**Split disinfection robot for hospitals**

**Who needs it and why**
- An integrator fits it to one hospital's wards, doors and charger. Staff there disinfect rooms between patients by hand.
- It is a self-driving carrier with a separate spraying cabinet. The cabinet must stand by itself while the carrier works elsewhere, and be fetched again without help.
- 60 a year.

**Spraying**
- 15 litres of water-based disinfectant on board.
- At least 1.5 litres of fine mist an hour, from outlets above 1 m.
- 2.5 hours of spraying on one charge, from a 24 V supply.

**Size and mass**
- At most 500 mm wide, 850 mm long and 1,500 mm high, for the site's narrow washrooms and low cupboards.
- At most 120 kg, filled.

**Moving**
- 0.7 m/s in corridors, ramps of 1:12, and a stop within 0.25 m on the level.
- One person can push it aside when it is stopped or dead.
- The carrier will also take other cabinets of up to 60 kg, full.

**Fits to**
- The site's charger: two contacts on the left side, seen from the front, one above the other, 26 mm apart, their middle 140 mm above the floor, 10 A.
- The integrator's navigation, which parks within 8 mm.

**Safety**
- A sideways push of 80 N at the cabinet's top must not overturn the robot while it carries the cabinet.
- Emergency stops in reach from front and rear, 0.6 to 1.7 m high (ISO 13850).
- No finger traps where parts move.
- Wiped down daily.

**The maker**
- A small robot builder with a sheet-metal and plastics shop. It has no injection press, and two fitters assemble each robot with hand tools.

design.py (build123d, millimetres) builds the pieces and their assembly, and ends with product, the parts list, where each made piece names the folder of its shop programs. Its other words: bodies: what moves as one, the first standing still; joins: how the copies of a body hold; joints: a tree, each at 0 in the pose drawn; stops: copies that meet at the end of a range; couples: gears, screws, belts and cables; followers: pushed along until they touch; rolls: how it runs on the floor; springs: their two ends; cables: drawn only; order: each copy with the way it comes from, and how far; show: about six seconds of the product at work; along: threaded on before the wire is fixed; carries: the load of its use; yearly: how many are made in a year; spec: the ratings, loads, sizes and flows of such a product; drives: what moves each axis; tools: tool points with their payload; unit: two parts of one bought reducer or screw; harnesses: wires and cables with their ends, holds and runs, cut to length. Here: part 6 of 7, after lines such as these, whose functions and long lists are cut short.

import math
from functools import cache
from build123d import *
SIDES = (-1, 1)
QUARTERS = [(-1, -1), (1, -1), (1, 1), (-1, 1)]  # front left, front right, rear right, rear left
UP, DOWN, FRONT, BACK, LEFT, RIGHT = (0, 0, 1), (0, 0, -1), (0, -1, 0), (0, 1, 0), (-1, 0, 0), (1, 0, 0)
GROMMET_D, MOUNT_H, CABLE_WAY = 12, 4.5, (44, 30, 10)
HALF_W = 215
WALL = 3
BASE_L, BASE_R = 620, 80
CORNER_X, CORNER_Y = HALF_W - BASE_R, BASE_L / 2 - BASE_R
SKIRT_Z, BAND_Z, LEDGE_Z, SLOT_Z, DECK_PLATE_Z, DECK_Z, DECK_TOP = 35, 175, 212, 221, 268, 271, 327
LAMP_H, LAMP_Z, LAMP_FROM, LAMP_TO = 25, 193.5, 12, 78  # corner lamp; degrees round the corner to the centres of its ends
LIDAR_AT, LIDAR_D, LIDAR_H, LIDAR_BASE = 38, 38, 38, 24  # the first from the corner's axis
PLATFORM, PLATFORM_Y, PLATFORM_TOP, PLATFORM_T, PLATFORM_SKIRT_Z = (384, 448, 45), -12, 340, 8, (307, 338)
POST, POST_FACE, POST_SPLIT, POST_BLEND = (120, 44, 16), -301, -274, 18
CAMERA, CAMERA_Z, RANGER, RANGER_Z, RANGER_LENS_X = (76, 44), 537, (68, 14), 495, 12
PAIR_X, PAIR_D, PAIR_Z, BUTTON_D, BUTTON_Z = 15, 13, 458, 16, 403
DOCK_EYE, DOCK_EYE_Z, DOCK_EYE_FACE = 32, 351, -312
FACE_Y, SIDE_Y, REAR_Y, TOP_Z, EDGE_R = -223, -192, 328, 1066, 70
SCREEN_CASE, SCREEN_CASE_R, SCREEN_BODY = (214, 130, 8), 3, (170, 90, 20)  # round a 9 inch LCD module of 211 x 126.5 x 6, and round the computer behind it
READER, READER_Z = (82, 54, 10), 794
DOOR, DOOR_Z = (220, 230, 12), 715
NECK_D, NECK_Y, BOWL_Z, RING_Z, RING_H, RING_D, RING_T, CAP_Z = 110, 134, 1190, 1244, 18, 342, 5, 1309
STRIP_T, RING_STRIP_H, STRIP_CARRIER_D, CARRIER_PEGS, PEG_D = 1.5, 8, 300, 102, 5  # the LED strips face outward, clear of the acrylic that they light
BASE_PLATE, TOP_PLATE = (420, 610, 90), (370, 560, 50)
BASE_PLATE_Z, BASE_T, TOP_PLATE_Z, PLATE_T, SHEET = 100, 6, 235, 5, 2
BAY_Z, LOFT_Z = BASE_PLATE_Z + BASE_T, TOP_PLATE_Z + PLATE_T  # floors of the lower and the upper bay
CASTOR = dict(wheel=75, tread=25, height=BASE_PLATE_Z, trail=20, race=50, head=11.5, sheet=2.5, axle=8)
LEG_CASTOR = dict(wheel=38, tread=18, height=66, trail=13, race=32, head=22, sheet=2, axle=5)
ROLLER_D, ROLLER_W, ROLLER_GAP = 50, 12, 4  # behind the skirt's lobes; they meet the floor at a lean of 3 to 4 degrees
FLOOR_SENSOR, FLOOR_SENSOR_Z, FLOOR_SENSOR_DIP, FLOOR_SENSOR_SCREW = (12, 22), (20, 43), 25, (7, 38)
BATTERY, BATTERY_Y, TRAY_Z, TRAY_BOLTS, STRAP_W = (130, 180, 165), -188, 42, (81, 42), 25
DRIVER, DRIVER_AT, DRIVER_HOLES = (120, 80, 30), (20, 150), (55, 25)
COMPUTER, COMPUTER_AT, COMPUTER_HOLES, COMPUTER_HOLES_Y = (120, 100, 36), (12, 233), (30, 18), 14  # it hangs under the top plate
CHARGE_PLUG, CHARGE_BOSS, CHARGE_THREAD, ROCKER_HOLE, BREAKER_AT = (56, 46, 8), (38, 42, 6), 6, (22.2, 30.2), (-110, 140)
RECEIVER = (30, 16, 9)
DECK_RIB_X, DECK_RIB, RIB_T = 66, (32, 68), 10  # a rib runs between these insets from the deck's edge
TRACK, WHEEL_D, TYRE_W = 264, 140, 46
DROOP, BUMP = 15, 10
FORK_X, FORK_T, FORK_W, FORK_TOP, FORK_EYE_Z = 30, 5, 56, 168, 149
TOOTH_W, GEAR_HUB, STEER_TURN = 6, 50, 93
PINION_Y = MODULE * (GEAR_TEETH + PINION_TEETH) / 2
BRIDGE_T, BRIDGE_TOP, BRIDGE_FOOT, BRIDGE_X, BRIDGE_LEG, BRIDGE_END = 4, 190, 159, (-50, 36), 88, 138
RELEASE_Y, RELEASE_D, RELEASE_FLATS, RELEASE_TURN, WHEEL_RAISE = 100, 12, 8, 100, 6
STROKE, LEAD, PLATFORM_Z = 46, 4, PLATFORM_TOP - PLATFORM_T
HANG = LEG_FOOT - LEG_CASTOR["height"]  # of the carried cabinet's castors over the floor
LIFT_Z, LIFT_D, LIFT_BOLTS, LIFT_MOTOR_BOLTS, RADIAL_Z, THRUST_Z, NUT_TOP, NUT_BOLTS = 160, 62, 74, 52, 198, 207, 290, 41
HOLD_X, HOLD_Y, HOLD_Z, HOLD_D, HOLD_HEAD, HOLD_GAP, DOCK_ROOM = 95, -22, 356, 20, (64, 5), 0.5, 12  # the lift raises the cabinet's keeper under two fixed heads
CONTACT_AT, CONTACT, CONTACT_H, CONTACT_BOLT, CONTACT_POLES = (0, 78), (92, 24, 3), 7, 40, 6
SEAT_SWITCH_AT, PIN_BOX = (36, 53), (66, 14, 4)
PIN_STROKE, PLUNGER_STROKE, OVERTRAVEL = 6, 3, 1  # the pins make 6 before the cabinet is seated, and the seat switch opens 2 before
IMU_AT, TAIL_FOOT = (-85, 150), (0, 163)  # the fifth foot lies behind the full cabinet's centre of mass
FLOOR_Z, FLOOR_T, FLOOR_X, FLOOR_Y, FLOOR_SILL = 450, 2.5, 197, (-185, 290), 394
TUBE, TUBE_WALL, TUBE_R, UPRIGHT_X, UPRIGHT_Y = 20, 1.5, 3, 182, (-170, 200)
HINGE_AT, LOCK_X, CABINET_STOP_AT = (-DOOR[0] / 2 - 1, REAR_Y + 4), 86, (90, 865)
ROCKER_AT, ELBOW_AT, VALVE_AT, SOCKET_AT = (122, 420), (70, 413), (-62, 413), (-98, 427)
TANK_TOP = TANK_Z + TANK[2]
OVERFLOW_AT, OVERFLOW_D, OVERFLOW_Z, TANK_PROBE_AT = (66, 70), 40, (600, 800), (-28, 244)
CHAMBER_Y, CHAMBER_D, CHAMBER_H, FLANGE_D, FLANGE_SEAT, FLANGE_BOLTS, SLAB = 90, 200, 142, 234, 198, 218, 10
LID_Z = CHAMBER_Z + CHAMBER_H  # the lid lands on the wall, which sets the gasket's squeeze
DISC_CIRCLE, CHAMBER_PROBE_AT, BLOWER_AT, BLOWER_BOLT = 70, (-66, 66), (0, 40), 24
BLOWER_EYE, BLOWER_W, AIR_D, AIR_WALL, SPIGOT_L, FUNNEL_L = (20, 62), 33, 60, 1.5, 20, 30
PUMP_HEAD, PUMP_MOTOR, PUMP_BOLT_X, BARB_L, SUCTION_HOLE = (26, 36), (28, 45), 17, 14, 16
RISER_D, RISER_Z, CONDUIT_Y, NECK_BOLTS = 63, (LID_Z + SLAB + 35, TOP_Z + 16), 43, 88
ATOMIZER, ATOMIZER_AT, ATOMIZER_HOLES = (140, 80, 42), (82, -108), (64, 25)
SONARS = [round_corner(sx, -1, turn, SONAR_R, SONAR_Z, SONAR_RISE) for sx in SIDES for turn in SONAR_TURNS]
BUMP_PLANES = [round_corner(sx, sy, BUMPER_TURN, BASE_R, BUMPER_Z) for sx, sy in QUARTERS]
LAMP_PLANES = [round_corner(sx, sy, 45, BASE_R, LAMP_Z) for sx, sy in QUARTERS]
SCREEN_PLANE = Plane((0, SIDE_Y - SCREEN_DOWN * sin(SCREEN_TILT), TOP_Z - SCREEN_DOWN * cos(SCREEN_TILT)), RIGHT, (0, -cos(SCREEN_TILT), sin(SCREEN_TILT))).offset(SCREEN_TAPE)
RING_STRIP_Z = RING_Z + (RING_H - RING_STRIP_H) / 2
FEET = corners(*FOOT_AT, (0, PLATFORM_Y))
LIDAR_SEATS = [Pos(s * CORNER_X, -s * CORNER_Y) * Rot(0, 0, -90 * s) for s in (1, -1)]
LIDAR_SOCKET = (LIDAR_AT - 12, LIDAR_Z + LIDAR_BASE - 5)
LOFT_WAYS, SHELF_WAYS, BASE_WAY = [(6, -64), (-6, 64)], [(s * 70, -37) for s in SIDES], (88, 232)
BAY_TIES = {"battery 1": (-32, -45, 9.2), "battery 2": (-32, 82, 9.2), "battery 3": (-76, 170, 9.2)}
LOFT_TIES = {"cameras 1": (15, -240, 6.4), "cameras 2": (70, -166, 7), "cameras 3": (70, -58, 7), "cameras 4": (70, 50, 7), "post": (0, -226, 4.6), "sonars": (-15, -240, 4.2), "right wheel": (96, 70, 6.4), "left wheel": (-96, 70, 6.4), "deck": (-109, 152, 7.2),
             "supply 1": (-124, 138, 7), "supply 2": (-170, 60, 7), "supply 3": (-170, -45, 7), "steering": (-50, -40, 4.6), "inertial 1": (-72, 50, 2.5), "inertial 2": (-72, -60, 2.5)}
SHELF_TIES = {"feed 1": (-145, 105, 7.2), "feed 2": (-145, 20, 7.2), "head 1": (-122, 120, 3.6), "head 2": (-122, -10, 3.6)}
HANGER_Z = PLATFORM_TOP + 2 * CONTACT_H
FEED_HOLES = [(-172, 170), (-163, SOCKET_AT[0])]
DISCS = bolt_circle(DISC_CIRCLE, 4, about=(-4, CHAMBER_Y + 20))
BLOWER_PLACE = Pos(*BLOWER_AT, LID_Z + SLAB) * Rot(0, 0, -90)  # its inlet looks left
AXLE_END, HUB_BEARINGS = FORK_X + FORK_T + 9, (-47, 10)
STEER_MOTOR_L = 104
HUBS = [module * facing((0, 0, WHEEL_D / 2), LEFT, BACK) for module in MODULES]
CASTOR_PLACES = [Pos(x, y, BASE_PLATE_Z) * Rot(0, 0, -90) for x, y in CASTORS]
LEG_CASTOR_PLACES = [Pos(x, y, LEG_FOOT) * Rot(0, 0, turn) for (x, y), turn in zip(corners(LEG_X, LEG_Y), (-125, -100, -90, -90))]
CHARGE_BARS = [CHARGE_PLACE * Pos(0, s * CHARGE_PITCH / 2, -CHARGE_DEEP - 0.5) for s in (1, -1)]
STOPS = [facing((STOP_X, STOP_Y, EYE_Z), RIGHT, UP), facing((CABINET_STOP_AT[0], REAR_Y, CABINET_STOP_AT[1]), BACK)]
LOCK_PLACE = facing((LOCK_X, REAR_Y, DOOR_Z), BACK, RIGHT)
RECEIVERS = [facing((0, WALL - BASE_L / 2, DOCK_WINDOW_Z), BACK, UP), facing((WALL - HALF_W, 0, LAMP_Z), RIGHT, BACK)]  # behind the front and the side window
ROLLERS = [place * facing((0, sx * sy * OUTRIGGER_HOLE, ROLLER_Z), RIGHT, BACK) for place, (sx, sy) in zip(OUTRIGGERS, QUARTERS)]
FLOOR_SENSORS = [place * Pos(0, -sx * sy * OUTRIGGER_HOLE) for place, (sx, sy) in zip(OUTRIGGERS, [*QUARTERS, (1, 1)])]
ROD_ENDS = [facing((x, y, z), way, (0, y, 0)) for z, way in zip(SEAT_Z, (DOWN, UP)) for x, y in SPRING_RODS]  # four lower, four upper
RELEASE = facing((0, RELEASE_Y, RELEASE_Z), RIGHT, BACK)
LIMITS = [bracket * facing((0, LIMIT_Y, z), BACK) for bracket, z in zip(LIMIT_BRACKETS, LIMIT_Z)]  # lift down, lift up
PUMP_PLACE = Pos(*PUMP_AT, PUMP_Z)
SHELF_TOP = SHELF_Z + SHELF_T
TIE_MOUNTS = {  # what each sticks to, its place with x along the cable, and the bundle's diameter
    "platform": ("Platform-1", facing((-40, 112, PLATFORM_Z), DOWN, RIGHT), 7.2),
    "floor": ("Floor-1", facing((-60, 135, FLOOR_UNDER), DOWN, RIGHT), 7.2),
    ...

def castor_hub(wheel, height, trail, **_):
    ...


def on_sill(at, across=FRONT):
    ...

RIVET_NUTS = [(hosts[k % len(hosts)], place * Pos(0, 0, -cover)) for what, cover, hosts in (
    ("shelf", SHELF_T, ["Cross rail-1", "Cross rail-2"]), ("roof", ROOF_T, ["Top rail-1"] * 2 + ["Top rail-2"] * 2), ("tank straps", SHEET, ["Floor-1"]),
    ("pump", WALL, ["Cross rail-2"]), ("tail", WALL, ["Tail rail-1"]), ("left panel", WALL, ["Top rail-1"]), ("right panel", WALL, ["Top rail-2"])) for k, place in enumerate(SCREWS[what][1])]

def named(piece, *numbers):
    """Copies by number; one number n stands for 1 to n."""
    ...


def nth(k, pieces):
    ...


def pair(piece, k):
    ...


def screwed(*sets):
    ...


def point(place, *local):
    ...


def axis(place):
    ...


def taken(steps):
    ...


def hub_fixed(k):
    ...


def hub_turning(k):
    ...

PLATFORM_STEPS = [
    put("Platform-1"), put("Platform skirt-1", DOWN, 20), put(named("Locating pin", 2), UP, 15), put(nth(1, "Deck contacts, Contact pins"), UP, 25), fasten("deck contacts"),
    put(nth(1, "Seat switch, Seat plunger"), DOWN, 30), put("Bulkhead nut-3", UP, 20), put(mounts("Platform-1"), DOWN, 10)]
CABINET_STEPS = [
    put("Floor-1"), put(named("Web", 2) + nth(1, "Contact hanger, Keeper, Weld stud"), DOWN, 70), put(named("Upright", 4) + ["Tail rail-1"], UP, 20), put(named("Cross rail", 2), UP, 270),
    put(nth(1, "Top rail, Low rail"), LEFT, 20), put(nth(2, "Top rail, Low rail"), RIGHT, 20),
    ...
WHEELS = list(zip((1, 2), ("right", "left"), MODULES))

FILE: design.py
SWIVELS = [(f"{kind.lower()} {k}", kind, k, on, place, castor_hub(**sizes)) for kind, on, places, sizes in (("Castor", "chassis", CASTOR_PLACES, CASTOR), ("Leg castor", "cabinet", LEG_CASTOR_PLACES, LEG_CASTOR)) for k, place in enumerate(places, 1)]
PLUNGERS = [("contact pins", "Contact pins-1", "Deck contacts-1", "Cabinet contacts-1", CONTACT_AT, PIN_STROKE), ("seat plunger", "Seat plunger-1", "Seat switch-1", "Contact hanger-1", SEAT_SWITCH_AT, PLUNGER_STROKE)]
BODIES = {
    "chassis": ["Base plate-1"],
    "lift screw": nth(1, "Lead screw, Lift motor shaft, Lift bearing inner, Thrust bearing runner, Lift circlip, Support ring, Coupling") + named("Set screw", 3, 4),
    **{name: [plunger] for name, plunger, *_ in PLUNGERS},
    **{f"roller {k}": [f"Roller-{k}"] for k in range(1, len(ROLLERS) + 1)},
    "wheel release": nth(1, "Release shaft, Release lever, Lever washer") + named("Release cam", 2) + screwed("release lever"),
    "door": nth(1, "Door, Hinge door leaf, Lock barrel") + ["Panel nut-3"] + named("Hinge nut", 3, 4) + screwed("hinge")[2:],
    "lock": nth(1, "Lock plug, Lock tongue") + screwed("lock"),
    "drain knob": ["Drain knob-1"],
}
JOINTS = [
    {"name": "lift", "type": "slide", "on": "chassis", "moves": "platform", "at": [0, 0, NUT_TOP], "axis": UP, "range": [-STROKE, 0]},
    {"name": "lift screw", "type": "hinge", "on": "chassis", "moves": "lift screw", "at": [0, 0, RADIAL_Z], "axis": UP},
    {"name": "cabinet", "type": "slide", "on": "platform", "moves": "cabinet", "at": [*FEET[0], PLATFORM_TOP], "axis": UP, "range": [0, HANG + HOLD_GAP], "after": {"lift": -HANG}, "lifts_off": True, "comes_out": True,
     "holds_by": "load"},  # the floor takes it off the sinking platform; once it is off the pins, the carrier leaves sideways
    {"name": "door", "type": "hinge", "on": "cabinet", "moves": "door", "at": [*HINGE_AT, DOOR_Z], "axis": UP, "range": [0, 178], "after": {"lock": 90}, "holds_by": nth(1, "Hinge fixed leaf, Hinge door leaf")},
    {"name": "lock", "type": "hinge", "on": "door", "moves": "lock", "at": point(LOCK_PLACE), "axis": BACK, "range": [0, 90], "holds_by": nth(1, "Lock barrel, Lock plug")},
    {"name": "drain", "type": "hinge", "on": "cabinet", "moves": "drain knob", "at": point(on_sill(VALVE_AT), 0, 0, 9), "axis": RIGHT, "range": [0, 90], "holds_by": nth(1, "Drain valve, Drain knob")},
    {"name": "wheel release", "type": "hinge", "on": "chassis", "moves": "wheel release", "at": point(RELEASE), "axis": RIGHT, "range": [0, RELEASE_TURN],
     "after": {f"{side} suspension": WHEEL_RAISE for _, side, _ in WHEELS}},  # the cams rest on their flanks, or push both bridges up so far; past their top the springs hold them on their heels
    *({"name": name, "type": "slide", "on": "platform", "moves": name, "at": [*at, PLATFORM_TOP], "axis": UP, "range": [-OVERTRAVEL, stroke]} for name, *_, at, stroke in PLUNGERS),
    *({"name": f"roller {k}", "type": "hinge", "on": "chassis", "moves": f"roller {k}", "at": point(place, 0, 0, ROLLER_W / 2), "axis": RIGHT} for k, place in enumerate(ROLLERS, 1)),
]
for k, side, module in WHEELS:
    BODIES[f"{side} carriage"] = nth(k, "Bridge, Steering housing, Steering motor, Gear guard") + pair("Ball bush", k) + pair("Stop dowel", k) + pair("Steering bearing outer", k)
    BODIES[f"{side} carriage"] += screwed(f"housing {k}", f"steering motor {k}", f"bushes {k}", f"guard {k}")
    BODIES[f"{side} fork"] = nth(k, "Fork, Kingpin, Kingpin circlip, Steering gear, Gear dowel, Fork grommet, Axle nut") + hub_fixed(k) + pair("Steering bearing inner", k) + screwed(f"fork {k}")
    BODIES[f"{side} pinion"] = nth(k, "Pinion, Set screw, Steering motor shaft")
    BODIES[f"{side} wheel"] = hub_turning(k)
    JOINTS += [
        {"name": f"{side} suspension", "type": "slide", "on": "chassis", "moves": f"{side} carriage", "at": point(module, 0, 0, BRIDGE_FOOT), "axis": UP, "range": [-DROOP, BUMP], "holds_by": "load"},
        {"name": f"{side} steering", "type": "hinge", "on": f"{side} carriage", "moves": f"{side} fork", "at": point(module, 0, 0, BRIDGE_TOP), "axis": UP, "range": [-STEER_TURN, STEER_TURN]},
        {"name": f"{side} pinion", "type": "hinge", "on": f"{side} carriage", "moves": f"{side} pinion", "at": point(module, 0, PINION_Y, BRIDGE_TOP), "axis": UP},
        {"name": f"{side} wheel", "type": "hinge", "on": f"{side} fork", "moves": f"{side} wheel", "at": point(module, 0, 0, WHEEL_D / 2), "axis": RIGHT}]
for name, kind, k, on, place, hub in SWIVELS:
    BODIES[f"{name} fork"], BODIES[f"{name} wheel"] = [f"{kind} fork-{k}"], [f"{kind} wheel-{k}"]
    JOINTS += [{"name": f"{name} swivel", "type": "hinge", "on": on, "moves": f"{name} fork", "at": point(place), "axis": UP},
               {"name": f"{name} wheel", "type": "hinge", "on": f"{name} fork", "moves": f"{name} wheel", "at": point(place * hub), "axis": axis(place * hub)}]
for body, steps in (("platform", PLATFORM_STEPS), ("cabinet", CABINET_STEPS)):
    BODIES[body] = [name for name in taken(steps) if not any(name in other for other in BODIES.values())]
BODIES["platform"] += nth(1, "Nut tube, Lead nut") + named("Guide rod", 4) + named("Stop washer", 4) + screwed("lead nut", "guide rods", "guide stops")


def joined(how, one, others):
    return [[other, one, how] for other in others]


JOINS = [
    *(join for k in (1, 2) for join in [
        *joined("press", f"Steering housing-{k}", pair("Steering bearing outer", k) + pair("Stop dowel", k)), [f"Gear dowel-{k}", f"Steering gear-{k}", "press"],
        [f"Fork grommet-{k}", f"Fork-{k}", "snap"], [f"Light strip-{k}", "Top plate-1", "glue"], [f"Light band-{k}", f"Ledge-{k}", "glue"], [f"Release cam-{k}", "Release shaft-1", "weld"],
        *joined("weld", f"Leg-{k}", nth(k, "Leg plate, Leg rail, Leg rung") + [f"Leg plug-{2 * k - 1}"]), *joined("weld", f"Leg brace-{k}", nth(k, "Leg plate, Leg rail, Leg rung")), [f"Leg plug-{2 * k}", f"Leg rail-{k}", "weld"],  # TIG
        *joined("weld", f"Cross rail-{k}", pair("Upright", k)), *joined("weld", f"Top rail-{k}", named("Upright", k, k + 2)), *joined("weld", f"Low rail-{k}", named("Upright", k, k + 2))]),  # MIG
    ["Lift bearing outer-1", "Lift housing-1", "press"], *joined("snap", "Top plate-1", named("Short edging", 2) + ["Long edging-1"]), *joined("snap", "Shelf-1", named("Shelf edging", 2)),
    *([f"Rivet nut-{k}", host, "crimp"] for k, (host, _) in enumerate(RIVET_NUTS, 1)),
    *joined("press", "Platform-1", named("Locating pin", 2)), ["Platform skirt-1", "Platform-1", "glue"],
    *joined("glue", "Skirt-1", nth(1, "Dock window, Dock receiver, Charge frame, Band, Seam tongue") + named("Bumper", 1, 4) + named("Bumper switch", 1, 4)),
    *joined("glue", "Right skirt-1", ["Right band-1"] + named("Bumper", 2, 3) + named("Bumper switch", 2, 3)),  # each bumper by its rim only
    ["Main switch-1", "Hatch-1", "snap"], *joined("glue", "Charge pad-1", named("Charge contact", 2)),
    *joined("glue", "Band-1", ["Ledge-1", "Side window-1", "Dock receiver-2"] + named("Corner lens", 1, 4)), *joined("glue", "Right band-1", nth(2, "Ledge, Seam tongue") + named("Corner lens", 2, 3)),
    *([f"Corner lamp-{k}", f"Corner lens-{k}", "glue"] for k in range(1, 5)), *([f"Stop ring-{k}", f"Spring seat-{k}", "glue"] for k in range(1, len(ROD_ENDS) + 1)),
    *joined("weld", "Deck plate-1", named("Deck foot", 4)), *joined("glue", "Deck cover-1", named("Deck rib", 4) + named("Sonar", 4) + ["Deck liner-1"]),
    *joined("glue", "Post front-1", nth(1, "Visor, Depth camera, Range bar, Sonar pair, Docking camera") + named("Eye lens", 2)),
    *joined("weld", "Floor-1", named("Web", 2) + named("Upright", 4) + nth(1, "Tail rail, Contact hanger, Keeper, Weld stud")), *joined("snap", "Floor-1", nth(1, "Cabinet switch, Service socket") + named("Floor grommet", 2)),
    *joined("press", "Drain hose-1", nth(1, "Sill elbow, Drain valve")), *joined("press", "Tank hose-1", nth(1, "Sill elbow, Tank elbow")),  # gripped by collets and barbs
    ["Tank hose clip-1", "Tank hose-1", "clamp"], *joined("clamp", "Air hose-1", named("Air hose clip", 2)), *joined("press", "Air hose-1", nth(1, "Blower, Air funnel")),
    *joined("glue", "Drip tray-1", nth(1, "Floor, Tray lip, Tray spout")), *joined("glue", "Top plate-1", pair("Board support", 1)), *joined("glue", "Base plate-1", pair("Board support", 2)),
    ["Tray end-1", "Battery tray-1", "weld"], ["Base grommet-1", "Base plate-1", "snap"],
    *([f"Battery pad-{k}", on, "glue"] for k, on in enumerate(["Battery strap-1"] + 3 * ["Battery tray-1"] + 2 * ["Tray end-1"] + ["Battery gate-1"], 1)),  # adhesive tape
    ["Pipe lip-1", "Overflow pipe-1", "press"], ["Display-1", "Touchscreen-1", "glue"],  # the display comes bonded
    *joined("weld", "Tank-1", nth(1, "Filler neck, Probe boss, Drain boss")),  # plastics: hot gas, in a fixture
    *joined("weld", "Chamber floor-1", nth(1, "Chamber wall, Overflow pipe")), ["Chamber flange-1", "Chamber wall-1", "weld"], *joined("weld", "Chamber lid-1", nth(1, "Baffle, Hood")),
    *joined("press", "Feed hose-1", nth(1, "Pump, Feed elbow")), ["Suction hose-1", "Pump-1", "press"], ["Tank grommet-1", "Tank-1", "snap"],
    ["Pump hose clip-1", "Suction hose-1", "clamp"], ["Pump hose clip-2", "Feed hose-1", "clamp"],
    *joined("glue", "Mask-1", named("Front rib", 2) + nth(1, "Touchscreen, Stylus holder")), ["Stylus-1", "Stylus holder-1", "rests"], *joined("glue", "Front panel-1", named("Front rib", 2) + nth(1, "Reader pad, Card reader, Chin strip")),
    *joined("glue", "Chin-1", nth(1, "Right chin corner, Left chin corner")), *joined("glue", "Top cover-1", nth(1, "Door stop, Rear rib")),
    *joined("glue", "Left panel-1", pair("Panel hook", 1) + ["Heel pad-1"]), *joined("glue", "Right panel-1", pair("Panel hook", 2) + ["Heel pad-2"]),
    *([f"Tie mount-{k}", on, "glue"] for k, (on, _, _) in enumerate(TIE_MOUNTS.values(), 1)),
    *joined("glue", "Neck-1", ["Manifold-1"] + named("Low nozzle", 2)), ["Light ring-1", "Bowl-1", "glue"], *joined("glue", "Strip carrier-1", nth(1, "Manifold, Ring strip")),
    *([f"Riser seal-{k}", other, "press"] for k, socket in enumerate(("Hood-1", "Neck-1"), 1) for other in (socket, "Riser-1")),
    *([f"{nozzle} seal-{k}", other, "press"] for nozzle, k in (("Top nozzle", 1), ("High nozzle", 1), ("High nozzle", 2)) for other in (f"{nozzle}-{k}", "Manifold-1")),  # the O-rings' squeeze
]


# ---------------------------------------------------------------- wiring

# The boards' sockets, with their nets from pin 1 on
DECK_NETS, SENSOR_NETS = "DECK GND CANH CANL LINK RUN", "RAW GND CANH CANL"
CONTROL_NETS = "LOOP LINK CANH CANL DECK_ON LAMPS_ON BUMP FIRST_ON DRIVE_ON RUN_SEEN MID_SEEN BUS_SEEN CHARGE_SEEN DOCK_1 DOCK_2"
PLUGS = {
    "Power": {"J1": ("XT60", "GND +24V"), "J2": ("XT30", "GND CHARGE"), "J3": ("XT60", "GND DRIVE"), "J4": ("JST VH", DECK_NETS), "J5": ("JST XH", "LOGIC GND CANH CANL"), "J6": ("JST VH", "LOGIC MOTORS GND"),
              "J7": ("JST PH", CONTROL_NETS), "J8": ("JST XH", "CANH CANL RUN"), "J9": ("JST XH", "RAW LAMPS BUMP GND RAW GND DOCK_1 RAW GND DOCK_2"), "J10": ("JST XH", "CANH CANL"),
              "J11": ("JST PH", "RAW LAMPS BUMP GND"), "J12": ("JST XH", SENSOR_NETS)},
    "Motion": {"J1": ("JST VH", "LOGIC MOTORS GND"), "J2": ("JST PH", CONTROL_NETS),
               **{f"J{k}": ("JST XH", f"{motor}_1 {motor}_2 +5V GND {motor}_A {motor}_B") for k, motor in enumerate(("RIGHT", "LEFT", "LIFT"), 3)},
               "J6": ("JST PH", "+5V GND LOW +5V GND HIGH"), "J7": ("JST PH", "+5V GND IMU_TX IMU_RX"), "J8": ("JST PH", " ".join(f"+5V GND SONAR_{k}" for k in range(1, 5))),
               "J9": ("JST PH", "AUX EYES +5V GND RANGE +5V GND PAIR START GND"), "J10": ("JST PH", "LOOP LINK"), "J11": ("JST XH", "AUX BAND AUX BAND")},
    "Mist": {"J1": ("JST VH", DECK_NETS), "J2": ("JST VH", "MIST GND"), "J3": ("JST XH", "SAFE PUMP"), "J4": ("JST XH", "SAFE BLOWER TACHO GND CHAMBER_LOW CHAMBER_HIGH"),
             "J5": ("JST PH", "AUX RING AUX SAFE LINK RUN"), "J6": ("JST XH", "AUX GND SCREEN_TX SCREEN_RX +5V GND CARD_0 CARD_1"), "J7": ("JST XH", "GND TANK_LOW TANK_HIGH")},
    "Eye": {"J1": ("JST PH", "AUX EYES")},
}
COLOURS = {"GND": "black", "CANH": "yellow", "CANL": "green", "+5V": "orange", **dict.fromkeys(("+24V", "CHARGE", "DRIVE", "DECK", "LOGIC", "MOTORS", "RAW", "AUX", "MIST"), "red")}
THIN, MEDIUM, THICK, HEAVY = "AWG26", "AWG22", "AWG16 silicone", "AWG12 silicone"
PORT_Z, NECK_PLUG = TOP_PLATE_Z - 16, (-30, NECK_Y + CONDUIT_Y, TOP_Z - 22)


def end(on, by, at, out, row=None, **more):
    return {"on": on, "by": by, "at": at, "out": out, **({"row": row} if row else {}), **more}


def behind(on, by, place, *local, **more):
    """An end on the back of a unit."""
    return end(on, by, point(place, *local), tuple(-v for v in axis(place)), tuple(place.x_axis.direction), **more)


def tape(on, at, along, **more):
    return {"by": "tape", "on": on, "at": at, "along": along, **more}


def tie(on, at, along, **more):
    return {"tie": on, "at": at, "along": along, **more}


TERMINALS = {
    **{f"{board} {ref}": {"board": f"{board} board-1", "ref": ref} for board in PLUGS for ref in PLUGS[board]},
    "battery": end("Battery-1", "XT60 2", (-BATTERY[0] / 2, BATTERY_Y + 28, 130), LEFT, UP, after="Battery-1"),
    "gauge": end("Battery-1", "JST XH 2", (-BATTERY[0] / 2, BATTERY_Y + 28, 155), LEFT, UP, after="Battery-1"),
    **{f"floor sensor {k}": end(f"Floor sensor-{k}", "JST GH 8", point(place, FLOOR_SENSOR[0] / 2, 0, FLOOR_SENSOR_Z[1]), UP, tuple(place.y_axis.direction)) for k, place in enumerate(FLOOR_SENSORS, 1)},
    **{f"bumper {k}": behind(f"Bumper switch-{k}", "solder", plane.location, pitch=2.5) for k, plane in enumerate(BUMP_PLANES, 1)},
    "main switch": end("Main switch-1", "spade 6.3", (BREAKER_AT[0], BASE_L / 2 - 16, BREAKER_AT[1]), FRONT, UP, pitch=14, amps=24, mm2=6),  # yellow sleeves
    "driver supply": end("Wheel driver-1", "XT60 2", (69, 165, 123), RIGHT, BACK),
    "driver bus": end("Wheel driver-1", "JST XH 3", (-29, 165, 125), LEFT, BACK),
    "computer": end("Computer-1", "Micro-Fit 2x2", (COMPUTER_AT[0] - COMPUTER[0] / 2, 225, PORT_Z), LEFT, BACK, after="@top plate"),
    **{f"usb {k}": end("Computer-1", "USB-A", (78 - 22 * k, COMPUTER_AT[1] - COMPUTER[1] / 2, PORT_Z), FRONT, RIGHT) for k in range(1, 5)},
    **{f"{side} hub": end(f"Hub axle-{k}", "lead", point(HUBS[k - 1], 0, 0, AXLE_END), axis(HUBS[k - 1])) for k, side, _ in WHEELS},
    **{f"{side} channel": end("Wheel driver-1", "Mini-Fit 2x6", (x, 118, BAY_Z + DRIVER[2]), UP, RIGHT, fitted_in_place=True, keyed="marked R and L") for side, x in (("right", 55), ("left", -15))},
    **{f"{side} steering": end(f"Steering motor-{k}", "lead", point(module, -STEER_MOTOR_L, PINION_Y, BRIDGE_TOP + 16.5), axis(HUBS[k - 1])) for k, side, module in WHEELS},
    "lift": end("Lift motor-1", "lead", (0, -21, 122), FRONT),
    **{f"limit {k}": end(f"Limit switch-{k}", "lead", point(place, 0, 0, 12), axis(place)) for k, place in enumerate(LIMITS, 1)},
    "inertial unit": end("Inertial unit-1", "JST PH 4", (IMU_AT[0], IMU_AT[1] - 15, LOFT_Z + 10), FRONT, RIGHT),
    **{f"lidar {k}": end(f"Lidar-{k}", "JST GH 4", point(seat, LIDAR_AT - LIDAR_D / 2, *LIDAR_SOCKET), way, RIGHT) for k, seat, way in zip((1, 2), LIDAR_SEATS, (BACK, FRONT))},
    **{f"charge {k}": end(f"Charge contact-{k}", "ring M4", point(bar), BACK, RIGHT) for k, bar in enumerate(CHARGE_BARS, 1)},
    "stop 1": behind("Stop button-1", "solder", STOPS[0], 0, 0, -26, pitch=6),
    "stop 2": behind("Stop button-2", "solder", STOPS[1], 0, 0, -26, pitch=3.5),
    "seat switch": end("Seat switch-1", "solder", (SEAT_SWITCH_AT[0] + 9, SEAT_SWITCH_AT[1], PLATFORM_Z - 10), RIGHT, BACK, pitch=4),
    **{f"receiver {k}": end(f"Dock receiver-{k}", "lead", point(place, RECEIVER[0] / 2, 0, RECEIVER[2] / 2), tuple(place.x_axis.direction)) for k, place in enumerate(RECEIVERS, 1)},
    **{f"lamp {k}": behind(f"Corner lamp-{k}", "solder", plane.location, 0, 0, -WALL - 5, pitch=4) for k, plane in enumerate(LAMP_PLANES, 1)},
    "strip 1": end("Light strip-1", "solder", (110, -(TOP_PLATE[1] + STRIP_T) / 2, LOFT_Z), UP, RIGHT, pitch=3),
    "strip 2": end("Light strip-2", "solder", ((TOP_PLATE[0] + STRIP_T) / 2, -205, LOFT_Z), UP, BACK, pitch=3),
    "deck contacts": end("Deck contacts-1", "JST VH 6", (0, CONTACT_AT[1] + 7, PLATFORM_TOP - 14.5), BACK, RIGHT),
    **{f"sonar {k}": behind(f"Sonar-{k}", "lead", plane.location, 0, 0, -10) for k, plane in enumerate(SONARS, 1)},
    "depth camera": end("Depth camera-1", "USB-C", (14, POST_FACE + WALL + 12, CAMERA_Z), BACK, UP, exit=RIGHT),
    "docking camera": end("Docking camera-1", "JST GH 4", (6, DOCK_EYE_FACE + 14, DOCK_EYE_Z), BACK, RIGHT),
    "range bar": end("Range bar-1", "JST PH 3", (-20, POST_FACE + WALL + 10, RANGER_Z), BACK, UP, keyed="black housing"),
    "sonar pair": end("Sonar pair-1", "JST PH 3", (-20, POST_FACE + WALL + 10, PAIR_Z), BACK, UP, keyed="white housing"),
    "start": end("Start button-1", "solder", (0, POST_FACE + 14, BUTTON_Z), BACK, UP, pitch=5),
    "cabinet contacts": end("Cabinet contacts-1", "JST VH 6", (*CONTACT_AT, HANGER_Z + 20), UP, RIGHT),
    "cabinet switch": end("Cabinet switch-1", "flag", (19 - FLOOR_X, ROCKER_AT[0] + 4, ROCKER_AT[1]), BACK, UP, pitch=14),
    "service": end("Service socket-1", "lead", (14 - FLOOR_X, *SOCKET_AT), RIGHT),
    "screen": behind("Touchscreen-1", "JST XH 4", SCREEN_PLANE.location, -40, -30, -SCREEN_BODY[2]),
    "screen usb": behind("Touchscreen-1", "JST GH 4", SCREEN_PLANE.location, -75, -30, -SCREEN_BODY[2]),
    "reader": end("Card reader-1", "JST PH 4", (-20, FACE_Y + WALL + 8, READER_Z - 4), BACK, RIGHT),
    "atomizer supply": end("Atomizer driver-1", "JST VH 2", (23, ATOMIZER_AT[1], 770), LEFT, BACK),
    "atomizer": end("Atomizer driver-1", "JST XH 8", (ATOMIZER_AT[0], ATOMIZER_AT[1] + ATOMIZER[1] / 2, 768), BACK, RIGHT),
    **{f"disc {k}": end(f"Transducer-{k}", "M8 3", (*at, SHELF_TOP - 22), DOWN, keyed="numbered") for k, at in enumerate(DISCS, 1)},
    "pump": end("Pump-1", "Superseal 2", point(PUMP_PLACE, 9 - PUMP_HEAD[0] / 2 - PUMP_MOTOR[1], 0, -PUMP_HEAD[1] / 2), DOWN, RIGHT),
    "tank probe": end("Tank probe-1", "M8 3", (*TANK_PROBE_AT, TANK_TOP + SLAB + 8), UP),
    "chamber probe": end("Chamber probe-1", "JST XH 3", (*CHAMBER_PROBE_AT, LID_Z + SLAB + 8), UP, RIGHT),
    "blower": end("Blower-1", "lead", point(BLOWER_PLACE, -10, -BLOWER_W / 2, 16), LEFT),
    "ring": end("Ring strip-1", "solder", (0, NECK_Y + (STRIP_CARRIER_D + STRIP_T) / 2, RING_STRIP_Z + RING_STRIP_H), UP, RIGHT, pitch=3),

    "ring plug": {"by": "PicoBlade 2", "at": NECK_PLUG, "out": RIGHT, "row": BACK, "body": "cabinet", "mates": "Head.ring socket", "after": "@head"},
    "ring socket": {"by": "PicoBlade 2", "at": NECK_PLUG, "out": LEFT, "row": BACK, "body": "cabinet", "mates": "Ring.ring plug"},
}
for names, words in (("Motion J8, Motion J9, Motion J10, lidar 1, usb 1, usb 2, usb 3", {"after": "@deck"}), ("Mist J5", {"after": "@roof"}),
                     ("Power J2, Power J9", {"after": "@left cover"}), ("Power J11", {"after": "@right cover"}),
                     ("Mist J1, Power J12", {"fitted_in_place": True}), ("Motion J3, Motion J4, Motion J5, Power J1, Power J3, Power J5, Power J12, driver supply", {"keyed": "labelled"})):
    for name in names.split(", "):
        TERMINALS[name].update(words)

HOLDS = {
    **{name: tie(plate, (x, y, z + d / 2), BACK) for plate, z, ties in (("Base plate-1", BAY_Z, BAY_TIES), ("Top plate-1", LOFT_Z, LOFT_TIES), ("Shelf-1", SHELF_TOP, SHELF_TIES)) for name, (x, y, d) in ties.items()},
    **{f"{side} bush": {"by": f"Fork grommet-{k}", "at": point(module, -FORK_X - FORK_T / 2, 0, FORK_EYE_Z), "along": RIGHT} for k, side, module in WHEELS},
    **{f"{side} {k}": tape(band, (s * (HALF_W - WALL - 2), 107 * (2.5 - k), BAND_Z + 5), BACK) for side, band, s in (("left", "Band-1", -1), ("right", "Right band-1", 1)) for k in range(1, 5)},
    **{f"corner {n} {k}": tape("Skirt-1" if sx < 0 else "Right skirt-1", point(plane.location, 0, up, -WALL - 1.3), UP)
       for n, (plane, (sx, _)) in enumerate(zip(BUMP_PLANES, QUARTERS), 1) for k, up in ((1, 90), (2, 24))},
    "rear": tape("Right band-1", (90, BASE_L / 2 - WALL - 1.3, LAMP_Z), RIGHT),
    "rear corner": tape("Right skirt-1", point(LAMP_PLANES[2].location, 0, -LAMP_H, -WALL - 1.3), tuple(LAMP_PLANES[2].x_dir)),
    **{f"nose {k}": tape("Band-1", (x, WALL + 1.5 - BASE_L / 2, LAMP_Z), RIGHT) for k, x in ((1, -115), (2, -55))},
    "rear lidar": tape("Top plate-1", (-128, 183, LOFT_Z + 1.7), RIGHT),
    "charge rear": tape("Skirt-1", (-CORNER_X - 1, BASE_L / 2 - WALL - 3, BAND_Z - 12), RIGHT),
    "charge side": tape("Band-1", (WALL + 3 - HALF_W, 195, LAMP_Z), BACK),
    **{f"strip feed {k}": tape("Top plate-1", (x, y, LOFT_Z + 1), along) for k, x, y, along in ((1, 78, -216, BACK), (2, 104, -184, RIGHT))},
    "limit top": tape("Top plate-1", (98, -128, LOFT_Z + 1.2), RIGHT),
    **{f"limit under {k}": tape("Top plate-1", (x, y, TOP_PLATE_Z - 1.2), BACK) for k, x, y in ((1, 76, -130), (2, 26, -88))},
    **{name: tie(f"Tie mount-{k}", point(place, 0, 0, MOUNT_H + d / 2), tuple(place.x_axis.direction)) for k, (name, (_, place, d)) in enumerate(TIE_MOUNTS.items(), 1)},
    **{f"rib {k}": tape(f"Deck rib-{k}", (s * DECK_RIB_X, DECK_RIB[0] - BASE_L / 2 - 1.6, 287), RIGHT) for k, s in enumerate(SIDES, 1)},
    **{f"column {k}": tape("Post front-1", (WALL + 2 - POST[0] / 2, -280, z), UP) for k, z in enumerate((340, 445, 550), 1)},
    **{f"camera {k}": tape("Post front-1", (POST[0] / 2 - WALL - 2, -280, z), UP) for k, z in enumerate((490, 390), 1)},
    **{f"feed upright {k}": tie("Upright-3", (-UPRIGHT_X, UPRIGHT_Y[1] - TUBE / 2 - 3.6, 440 + 90 * k), UP) for k in (1, 2, 3)},
    **{f"head upright {k}": tie("Upright-3", (7 - UPRIGHT_X, UPRIGHT_Y[1] - TUBE / 2 - 2, 665 + 135 * k), UP, after="@roof") for k in (1, 2)},
    **{f"front upright {k}": tie("Upright-1", (6 - UPRIGHT_X, UPRIGHT_Y[0] + TUBE / 2 + 2, 402 + 128 * k), UP) for k in range(1, 5)},
    "lift housing": tape("Lift housing-1", (11.3, -31.1, 195), UP),
    "chamber wall": tape("Chamber wall-1", (-50.9, 1.8, 835), UP),
    "chamber lid": tape("Chamber lid-1", (-58, 12, LID_Z + SLAB + 2), BACK),
    **{f"cover {k}": tape("Top cover-1", (x, REAR_Y - WALL - 2.2, 850), RIGHT) for k, x in ((1, -110), (2, 30))},
    **{name: {"at": at, "along": along} for name, at, along in (
        ("battery fork", (-98, 212, 122), BACK), ("gauge fork", (-76, -94, 112), BACK), ("charge fork", (-193, 140, 145), BACK), ("lamp fork", (-135, 268, 170), UP), ("supply fork", (-42, 174, 174), UP), ("motion fork", (-125, -88, 277), RIGHT),
        ("sonar fork", (-12, -276, 266), UP), ("camera fork", (11, -277, 300), UP), ("usb fork", (52, 92, 250), BACK), ("switch fork", (-165, 160, 420), UP),
        ("screen fork", (-62, -160, 786), BACK), ("disc fork", (-4, 50, 672), BACK))},
}
HOLDS["roof"]["after"] = "@roof"


def fan(socket, *ends):
    """Wires from a board's socket, pin by pin. Each end is its name and, for each of its pins, the wire's size and amps."""
    board, ref = socket.split()
    pins = [(f"{name}.{k}", *wire) for name, *sizes in ends for k, wire in enumerate(sizes, 1)]
    return [[net, f"{socket}.{k}", pin, f"{size} {COLOURS.get(net, ('white', 'blue', 'grey', 'violet')[k % 4])}", amps] for k, (net, (pin, size, amps)) in enumerate(zip(PLUGS[board][ref][1].split(), pins), 1)]


def onward(name, order, nets, amps, first=1):
    """A daisy chain: each unit passes these nets on to the next, from its pin of that number on."""
    return [[net, f"{name} {a}.{first + k}", f"{name} {b}.{1 + k}", f"{THIN} {COLOURS.get(net, 'white')}", amps] for a, b in zip(order, order[1:]) for k, net in enumerate(nets.split())]


def signals(count):
    return [(THIN, 0.1)] * count


def both(size, amps):
    return [(size, amps)] * 2


def usb(start, finish):
    return {"kind": "USB cable", "d": 3.2, "from": start, "to": finish, "amps": 0.4}


def row(name, count, length, first=1):
    """Numbered holds, with one free length between them."""
    return [stop for k in range(first, first + count) for stop in (length, f"{name} {k}")][1:]


def covered(cover, *via):
    return {"via": list(via), "cover": cover}


def harness(name, after, runs, wires=(), cables=()):
    stops = [stop for run in runs for stop in (run["via"] if "via" in run else run)]
    return {"name": name, "after": after, "runs": runs, "wires": list(wires), "cables": list(cables),
            **{word: {key: item for key, item in table.items() if key in stops} for word, table in (("ends", TERMINALS), ("holds", HOLDS))}}


HUB_LEADS = [*((net, f"AWG18 silicone {colour}", 6) for net, colour in zip("UVW", ("yellow", "green", "blue"))),
             *((net, f"AWG28 PTFE {colour}", 0.05) for net, colour in zip(("5V", "0V", "HALL_U", "HALL_V", "HALL_W", "A", "B"), ("red", "black", "yellow", "green", "blue", "white", "grey"))),
             ("BRAKE", "AWG26 PTFE orange", 0.42), ("BRAKE_RETURN", "AWG26 PTFE brown", 0.42)]
STOP_WIRES = both("AWG24", 1)

# Rails. +24V: the battery, 21 to 29.4 V, through the main switch's 25 A breaker to the power board, which fuses the others.
#   BUS, behind two 30 A relays in series: DRIVE 25 A for the wheel driver, with both hub motors, their Hall sensors and encoders; MOTORS 5 A for the motion board's bridges of steering and lift.
#   DECK 10 A: over the platform's contacts and the cabinet switch to the mist board; there MIST 4.6 A feeds the atomizer driver, and a 60 W converter holds AUX at 24 V for pump, blower, ring and screen.
#   LOGIC 4 A: computer (lidars and cameras on USB), RAW for lamps, dock receivers and floor sensors, and the motion board.
#   On that board a 15 W converter holds AUX at 24 V for the light strips and the eyes, and a 5 V 1 A module feeds encoders, limit switches, sonars, sounder and inertial unit.
# One stop chain, 1.5 A: LOOP, the carrier's button, LINK, over the platform's contacts to the cabinet's button, RUN. The seat switch bridges LINK and RUN only while no cabinet is aboard;
#   it opens 4 mm after the contacts have made.
#   RUN feeds the wheel driver's stop input and brake outputs, and the coils of the BUS and DECK relays. When it opens, the springs apply both brakes, the driver brakes too, and BUS drops 0.4 s later.
#   The motion board reads each relay back, and closes them again, through a precharge resistor, only after the start button. One CAN bus joins computer, driver, battery, floor sensors and boards.
#   A pressed bumper pulls BUMP low: the motion board stops the wheels and opens the BUS relays. The floor sensors stop travel toward a foot or a drop at the sides and the rear.
HARNESSES = [
    harness("Battery", "Power board-1",
            [["battery", 100, (-104, -146, 122), (-92, -116, 113), "gauge fork", 71, (-50, -62, 112), "battery 1", 130, "battery 2", 105, (-42, 102, 110.6), (-62, 128, 111), "battery 3", 55, "battery fork"],
             covered("twisted", "gauge", 95, (-84, -150, 148), (-78, -120, 122), "gauge fork"), covered("twisted", "battery fork", 75, (-90, 228, 146), "Power J10"),
             ["battery fork", 125, (-102, 238, 150), (-86, 234, 176), "Power J1"], ["battery fork", 135, (-140, 240, 124), "main switch"]],
            [["GND", "battery.1", "Power J1.1", f"{HEAVY} black", 22], ["PACK", "battery.2", "main switch.1", f"{HEAVY} red", 22], ["+24V", "main switch.2", "Power J1.2", f"{HEAVY} red", 22],
             *fan("Power J10", ("gauge", *signals(2)))]),
    harness("Driver supply", "Power board-1", [["Power J3", 180, (72, 238, 178), (112, 196, 140), "driver supply"]], fan("Power J3", ("driver supply", *both(HEAVY, 13)))),
    harness("Driver bus", "Power board-1", [covered("twisted", "Power J8", 110, (-20, 180, 148), (-52, 168, 142), "driver bus")], fan("Power J8", ("driver bus", *signals(2), ("AWG24", 0.9)))),
    harness("Computer", "Power board-1", [covered("twisted", "Power J5", 135, (-78, 222, 185), "computer")], fan("Power J5", ("computer", *both(MEDIUM, 1.2), *signals(2)))),
    harness("Floor sensors", "Power board-1",
            [covered("twisted", *via) for via in (
                ("Power J12", 150, (*BASE_WAY, 135), (*BASE_WAY, BASE_PLATE_Z), (64, 232, 86), "keel 1", 93, "keel 2", 143, "keel 3"), ("keel 1", 140, (32, 262, 84), (20, 298, 70), "floor sensor 5"),
                ("keel 2", 105, "outrigger 3"), ("keel 2", 76, "beam 2", 123, "outrigger 4"), ("keel 3", 135, (50, -74, 92), "outrigger 2"), ("keel 3", 80, "beam 1", 123, "outrigger 1"),
                *((f"outrigger {k}", 120, (sx * 200, sy * 98, 74), f"floor sensor {k}") for k, (sx, sy) in enumerate(QUARTERS, 1)))],
            fan("Power J12", ("floor sensor 5", *signals(4))) + onward("floor sensor", (5, 3, 4, 1, 2), SENSOR_NETS, 0.1, 5)),
    harness("Charge", screwed("charge leads")[-1],
            [["Power J2", 105, (-82, 272, 168), "charge rear", 150, (-186, 266, 176), "charge side", 85, (-202, 168, 182), "charge fork", 45, "charge 1"], ["charge fork", 49, "charge 2"]],
            fan("Power J2", ("charge 2", (THICK, 10)), ("charge 1", (THICK, 10)))),
    harness("Left cover", screwed("charge leads")[-1],
            [["Power J9", 150, (-70, 216, 165), (-122, 240, 156), "lamp fork", 65, "lamp 4"], ["lamp fork", 150, (-190, 240, 184), *row("left", 4, 110), 135, "lamp 1"],
             ["left 4", 190, (-170, -255, LAMP_Z), *row("nose", 2, 65), 75, "receiver 1"], ["left 2", 45, "receiver 2"],
             *([f"left {hold}", 130, (-208, s * 225, 180), *row(f"corner {k}", 2, 68), 28, f"bumper {k}"] for hold, k, s in ((1, 4, 1), (4, 1, -1)))],
            fan("Power J9", ("lamp 4", *signals(2)), ("bumper 4", *signals(2)), *((f"receiver {k}", *signals(3)) for k in (1, 2)))
            + onward("lamp", (4, 1), "RAW LAMPS", 0.05) + onward("bumper", (4, 1), "BUMP GND", 0.01)),
    harness("Right cover", "Bumper-3",
            [["Power J11", 125, (30, 290, 165), "rear", 120, (150, 266, LAMP_Z), "lamp 3"], ["rear", 112, "rear corner", 135, (208, 225, 182), *row("right", 4, 110), 135, "lamp 2"],
             *([f"right {hold}", 130, (208, s * 225, 180), *row(f"corner {k}", 2, 68), 28, f"bumper {k}"] for hold, k, s in ((1, 3, 1), (4, 2, -1)))],
            fan("Power J11", ("lamp 3", *signals(2)), ("bumper 3", *signals(2))) + onward("lamp", (3, 2), "RAW LAMPS", 0.05) + onward("bumper", (3, 2), "BUMP GND", 0.01)),
    *(harness(f"{side.title()} wheel", "@top plate",
              [covered("sleeve", f"{side} hub", 110, (s * 72, 0, 88), (s * 74, 0, 133), f"{side} bush",
                       220, (s * TRACK / 2, 0, FORK_TOP), (s * TRACK / 2, 0, LOFT_Z), (s * 118, 24, 268), f"{side} wheel", tail, (x, 116, TOP_PLATE_Z), f"{side} channel")],
              [[f"{side.upper()}_HUB_{net}", f"{side} hub.{k}", f"{side} channel.{k}", size, amps] for k, (net, size, amps) in enumerate(HUB_LEADS, 1)])
      for side, s, x, tail in (("right", 1, 70, 160), ("left", -1, -48, 180))),
    *(harness(name.capitalize(), "@top plate", [covered("sleeve", name, *way, socket)], fan(socket, (name, *both(MEDIUM, amps), *signals(4)))) for name, socket, amps, way in (
        ("right steering", "Motion J3", 0.6, (200, (-4, 62, 228), (-24, 58, 260), (-52, 20, 248), "steering", 95, (-45, -92, 276))),
        ("left steering", "Motion J4", 0.6, (140, (0, -60, 228), (-10, -90, 278))),
        ("lift", "Motion J5", 2, (90, (8, -38, 145), "lift housing", 145, (18, -62, 236), (12, -92, 278))))),
    harness("Trunk", "@top plate",
            [["Power J4", 105, (-36, 224, 158), "supply fork"], ["Power J6", 60, "supply fork"], ["Power J7", 65, "supply fork"], covered("braid", "supply fork", 140, (-38, 164, 236), (-46, 182, 256), "trunk"),
             covered("braid", "trunk", 95, (-118, 186, 251), "supply 1", 100, "supply 2", 110, "supply 3", 82, "motion fork"), ["motion fork", 40, "Motion J1"], ["motion fork", 69, (-95, -100, 275), "Motion J2"],
             covered("sleeve", "trunk", 65, (-104, 184, 250), "deck", 160, (-104, 104, 280), "platform", 54, "deck contacts"), ["deck contacts", 125, (30, 108, 322), (62, 80, 322), "seat switch"]],
            fan("Power J6", ("Motion J1", ("AWG20", 0.3), *both("AWG20", 3.2))) + fan("Power J7", ("Motion J2", *STOP_WIRES, *signals(13)))
            + fan("Power J4", ("deck contacts", *both(THICK, 6), *both("AWG22 silicone", 0.1), *both("AWG22 silicone", 1)))
            + [[net, f"deck contacts.{4 + pin}", f"seat switch.{pin}", f"{MEDIUM} {colour}", 1] for pin, net, colour in ((1, "LINK", "blue"), (2, "RUN", "grey"))]),
    harness("Limits", "Motion board-1",
            [["limit 1", 85, "limit top", 90, (62, -132, 272), "Motion J6"], ["limit 2", 85, (88, -168, 218), *row("limit under", 2, 72), 135, (22, -66, 238), (28, -96, 272), "Motion J6"]],
            fan("Motion J6", ("limit 1", *signals(3)), ("limit 2", *signals(3)))),
    harness("Light strips", "Motion board-1", [["Motion J11", 75, (56, -180, 268), "strip feed 1", 88, (84, -262, 244), "strip 1"], ["Motion J11", 85, (58, -176, 268), "strip feed 2", 95, (140, -206, 243), "strip 2"]],
            fan("Motion J11", *((f"strip {k}", *both(THIN, 0.2)) for k in (1, 2)))),
    harness("Inertial unit", "Inertial unit-1", [["inertial unit", 90, *row("inertial", 2, 115), 75, (-67, -96, 272), "Motion J7"]], fan("Motion J7", ("inertial unit", *signals(4)))),
    harness("Sonars", "Sonar-4",
            [["sonar 1", 140, "rib 1", 70, "sonar fork"], ["sonar 2", 125, "rib 1"], ["sonar 3", 140, "rib 2", 85, "sonar fork"], ["sonar 4", 125, "rib 2"],
             ["sonar fork", 50, "sonars", 70, (-28, -204, 268), "Motion J8"]],
            fan("Motion J8", *((f"sonar {k}", *signals(3)) for k in range(1, 5)))),
    harness("Post", "Panel nut-4",
            [["Eye J1", 100, (-30, -278, 600), "column 3", 110, "column 2", 110, "column 1", 165, (-4, -277, 285), (0, -268, 252), "post", 55, (1, -204, 268), "Motion J9"],
             ["range bar", 75, (-40, -274, 485), "column 2"], ["sonar pair", 60, (-40, -274, 464), "column 2"], ["start", 105, (-25, -274, 395), "column 1"],
             ["stop 1", 195, (20, -280, 616), (-40, -282, 600), "column 3"], ["post", 60, (16, -206, 266), "Motion J10"]],
            fan("Motion J9", ("Eye J1", *signals(2)), ("range bar", *signals(3)), ("sonar pair", *signals(3)), ("start", *signals(2))) + fan("Motion J10", ("stop 1", *STOP_WIRES))),
    harness("Cameras", "Panel nut-4",
            [["depth camera", 70, *row("camera", 2, 105), 110, "camera fork", 90, (14, -270, 252), "cameras 1", 105, (42, -213, 252), *row("cameras", 3, 112, 2), 49, "usb fork"],
             ["docking camera", 63, "camera fork"], ["lidar 1", 140, (135, -208, 250), (90, -196, 245), "cameras 2"], ["usb fork", 80, "usb 1"], ["usb fork", 85, "usb 2"], ["usb fork", 95, "usb 3"]],
            cables=[usb("depth camera", "usb 1"), usb("docking camera", "usb 2"), usb("lidar 1", "usb 3")]),
    harness("Rear lidar", "@top plate", [["lidar 2", 90, (-158, 200, 245), "rear lidar", 190, (-76, 182, 244), (-42, 140, 240), (-24, 122, 226), "usb 4"]], cables=[usb("lidar 2", "usb 4")]),
    harness("Cabinet feed", "Mist board-1",
            [covered("sleeve", "cabinet contacts", 120, (-15, 112, 425), "floor", 130, (-145, 155, 402), "switch fork"), ["cabinet switch", 35, "switch fork"],
             covered("sleeve", "switch fork", 120, (*FEED_HOLES[0], FLOOR_Z), *row("feed upright", 3, 95), 125, (-166, 150, 756), *row("feed", 2, 90), 125, (-142, -60, 784), "Mist J1")],
            [["CONTACT", "cabinet contacts.1", "cabinet switch.1", f"{THICK} red", 6], ["DECK", "cabinet switch.2", "Mist J1.1", f"{THICK} red", 6],
             *fan("Mist J1", ("cabinet contacts", *both(THICK, 6), *both(MEDIUM, 0.1), *both(MEDIUM, 1)))[1:]]),
    harness("Atomizer supply", "Mist board-1", [["Mist J2", 145, (-85, -84, 786), "atomizer supply"]], fan("Mist J2", ("atomizer supply", *both(THICK, 4.6)))),
    harness("Discs", "Atomizer driver-1",
            [*([f"disc {k}", length, "disc fork"] for k, length in enumerate((105, 105, 55, 55), 1)), covered("braid", "disc fork", 110, "discs", 95, (62, -36, 742), "atomizer")],
            [[f"DISC_{k}{pole}", f"disc {k}.{pin}", f"atomizer.{2 * k - 2 + pin}", f"AWG24 {colour}", 0.75] for k in range(1, 5) for pin, pole, colour in ((1, "A", "yellow"), (2, "B", "black"))]),
    harness("Tank", "Mist board-1",
            [["Mist J7", 100, (-67, -48, 774), (-68, -36, 740), "tank"], ["Mist J3", 110, (-72, -48, 778), (-73, -36, 740), "tank"], covered("sleeve", "tank", 90, *row("pump", 2, 103)),
             covered("sleeve", "pump 2", 160, (-116, 185, 700), (-120, 200, 640), "pump"), covered("sleeve", "pump 2", 170, (-100, 186, 700), (-60, 196, 690), (-32, 222, 700), "tank probe")],
            fan("Mist J7", ("tank probe", *signals(3))) + fan("Mist J3", ("pump", *both(MEDIUM, 0.3)))),
    harness("Chamber", "Mist board-1",
            [["Mist J4", 110, "chamber wall", 115, (-56, -24, 892), "chamber lid", 70, "blower"], ["chamber lid", 80, (-64, 52, 930), "chamber probe"]],
            fan("Mist J4", ("blower", *both("AWG24", 0.5), *signals(1)), ("chamber probe", *signals(3)))),
    harness("Screen", "@front",
            [["Mist J6", 36, "screen fork", 70, (-60, -176, 825), "front", 160, "screen"], ["screen fork", 75, "reader"]],
            fan("Mist J6", ("screen", *both(THIN, 0.4), *signals(2)), ("reader", *signals(4)))),
    harness("Service", "@front", [["service", 145, (*FEED_HOLES[1], FLOOR_Z), *row("front upright", 4, 132), 160, "screen usb"]], cables=[usb("service", "screen usb")]),
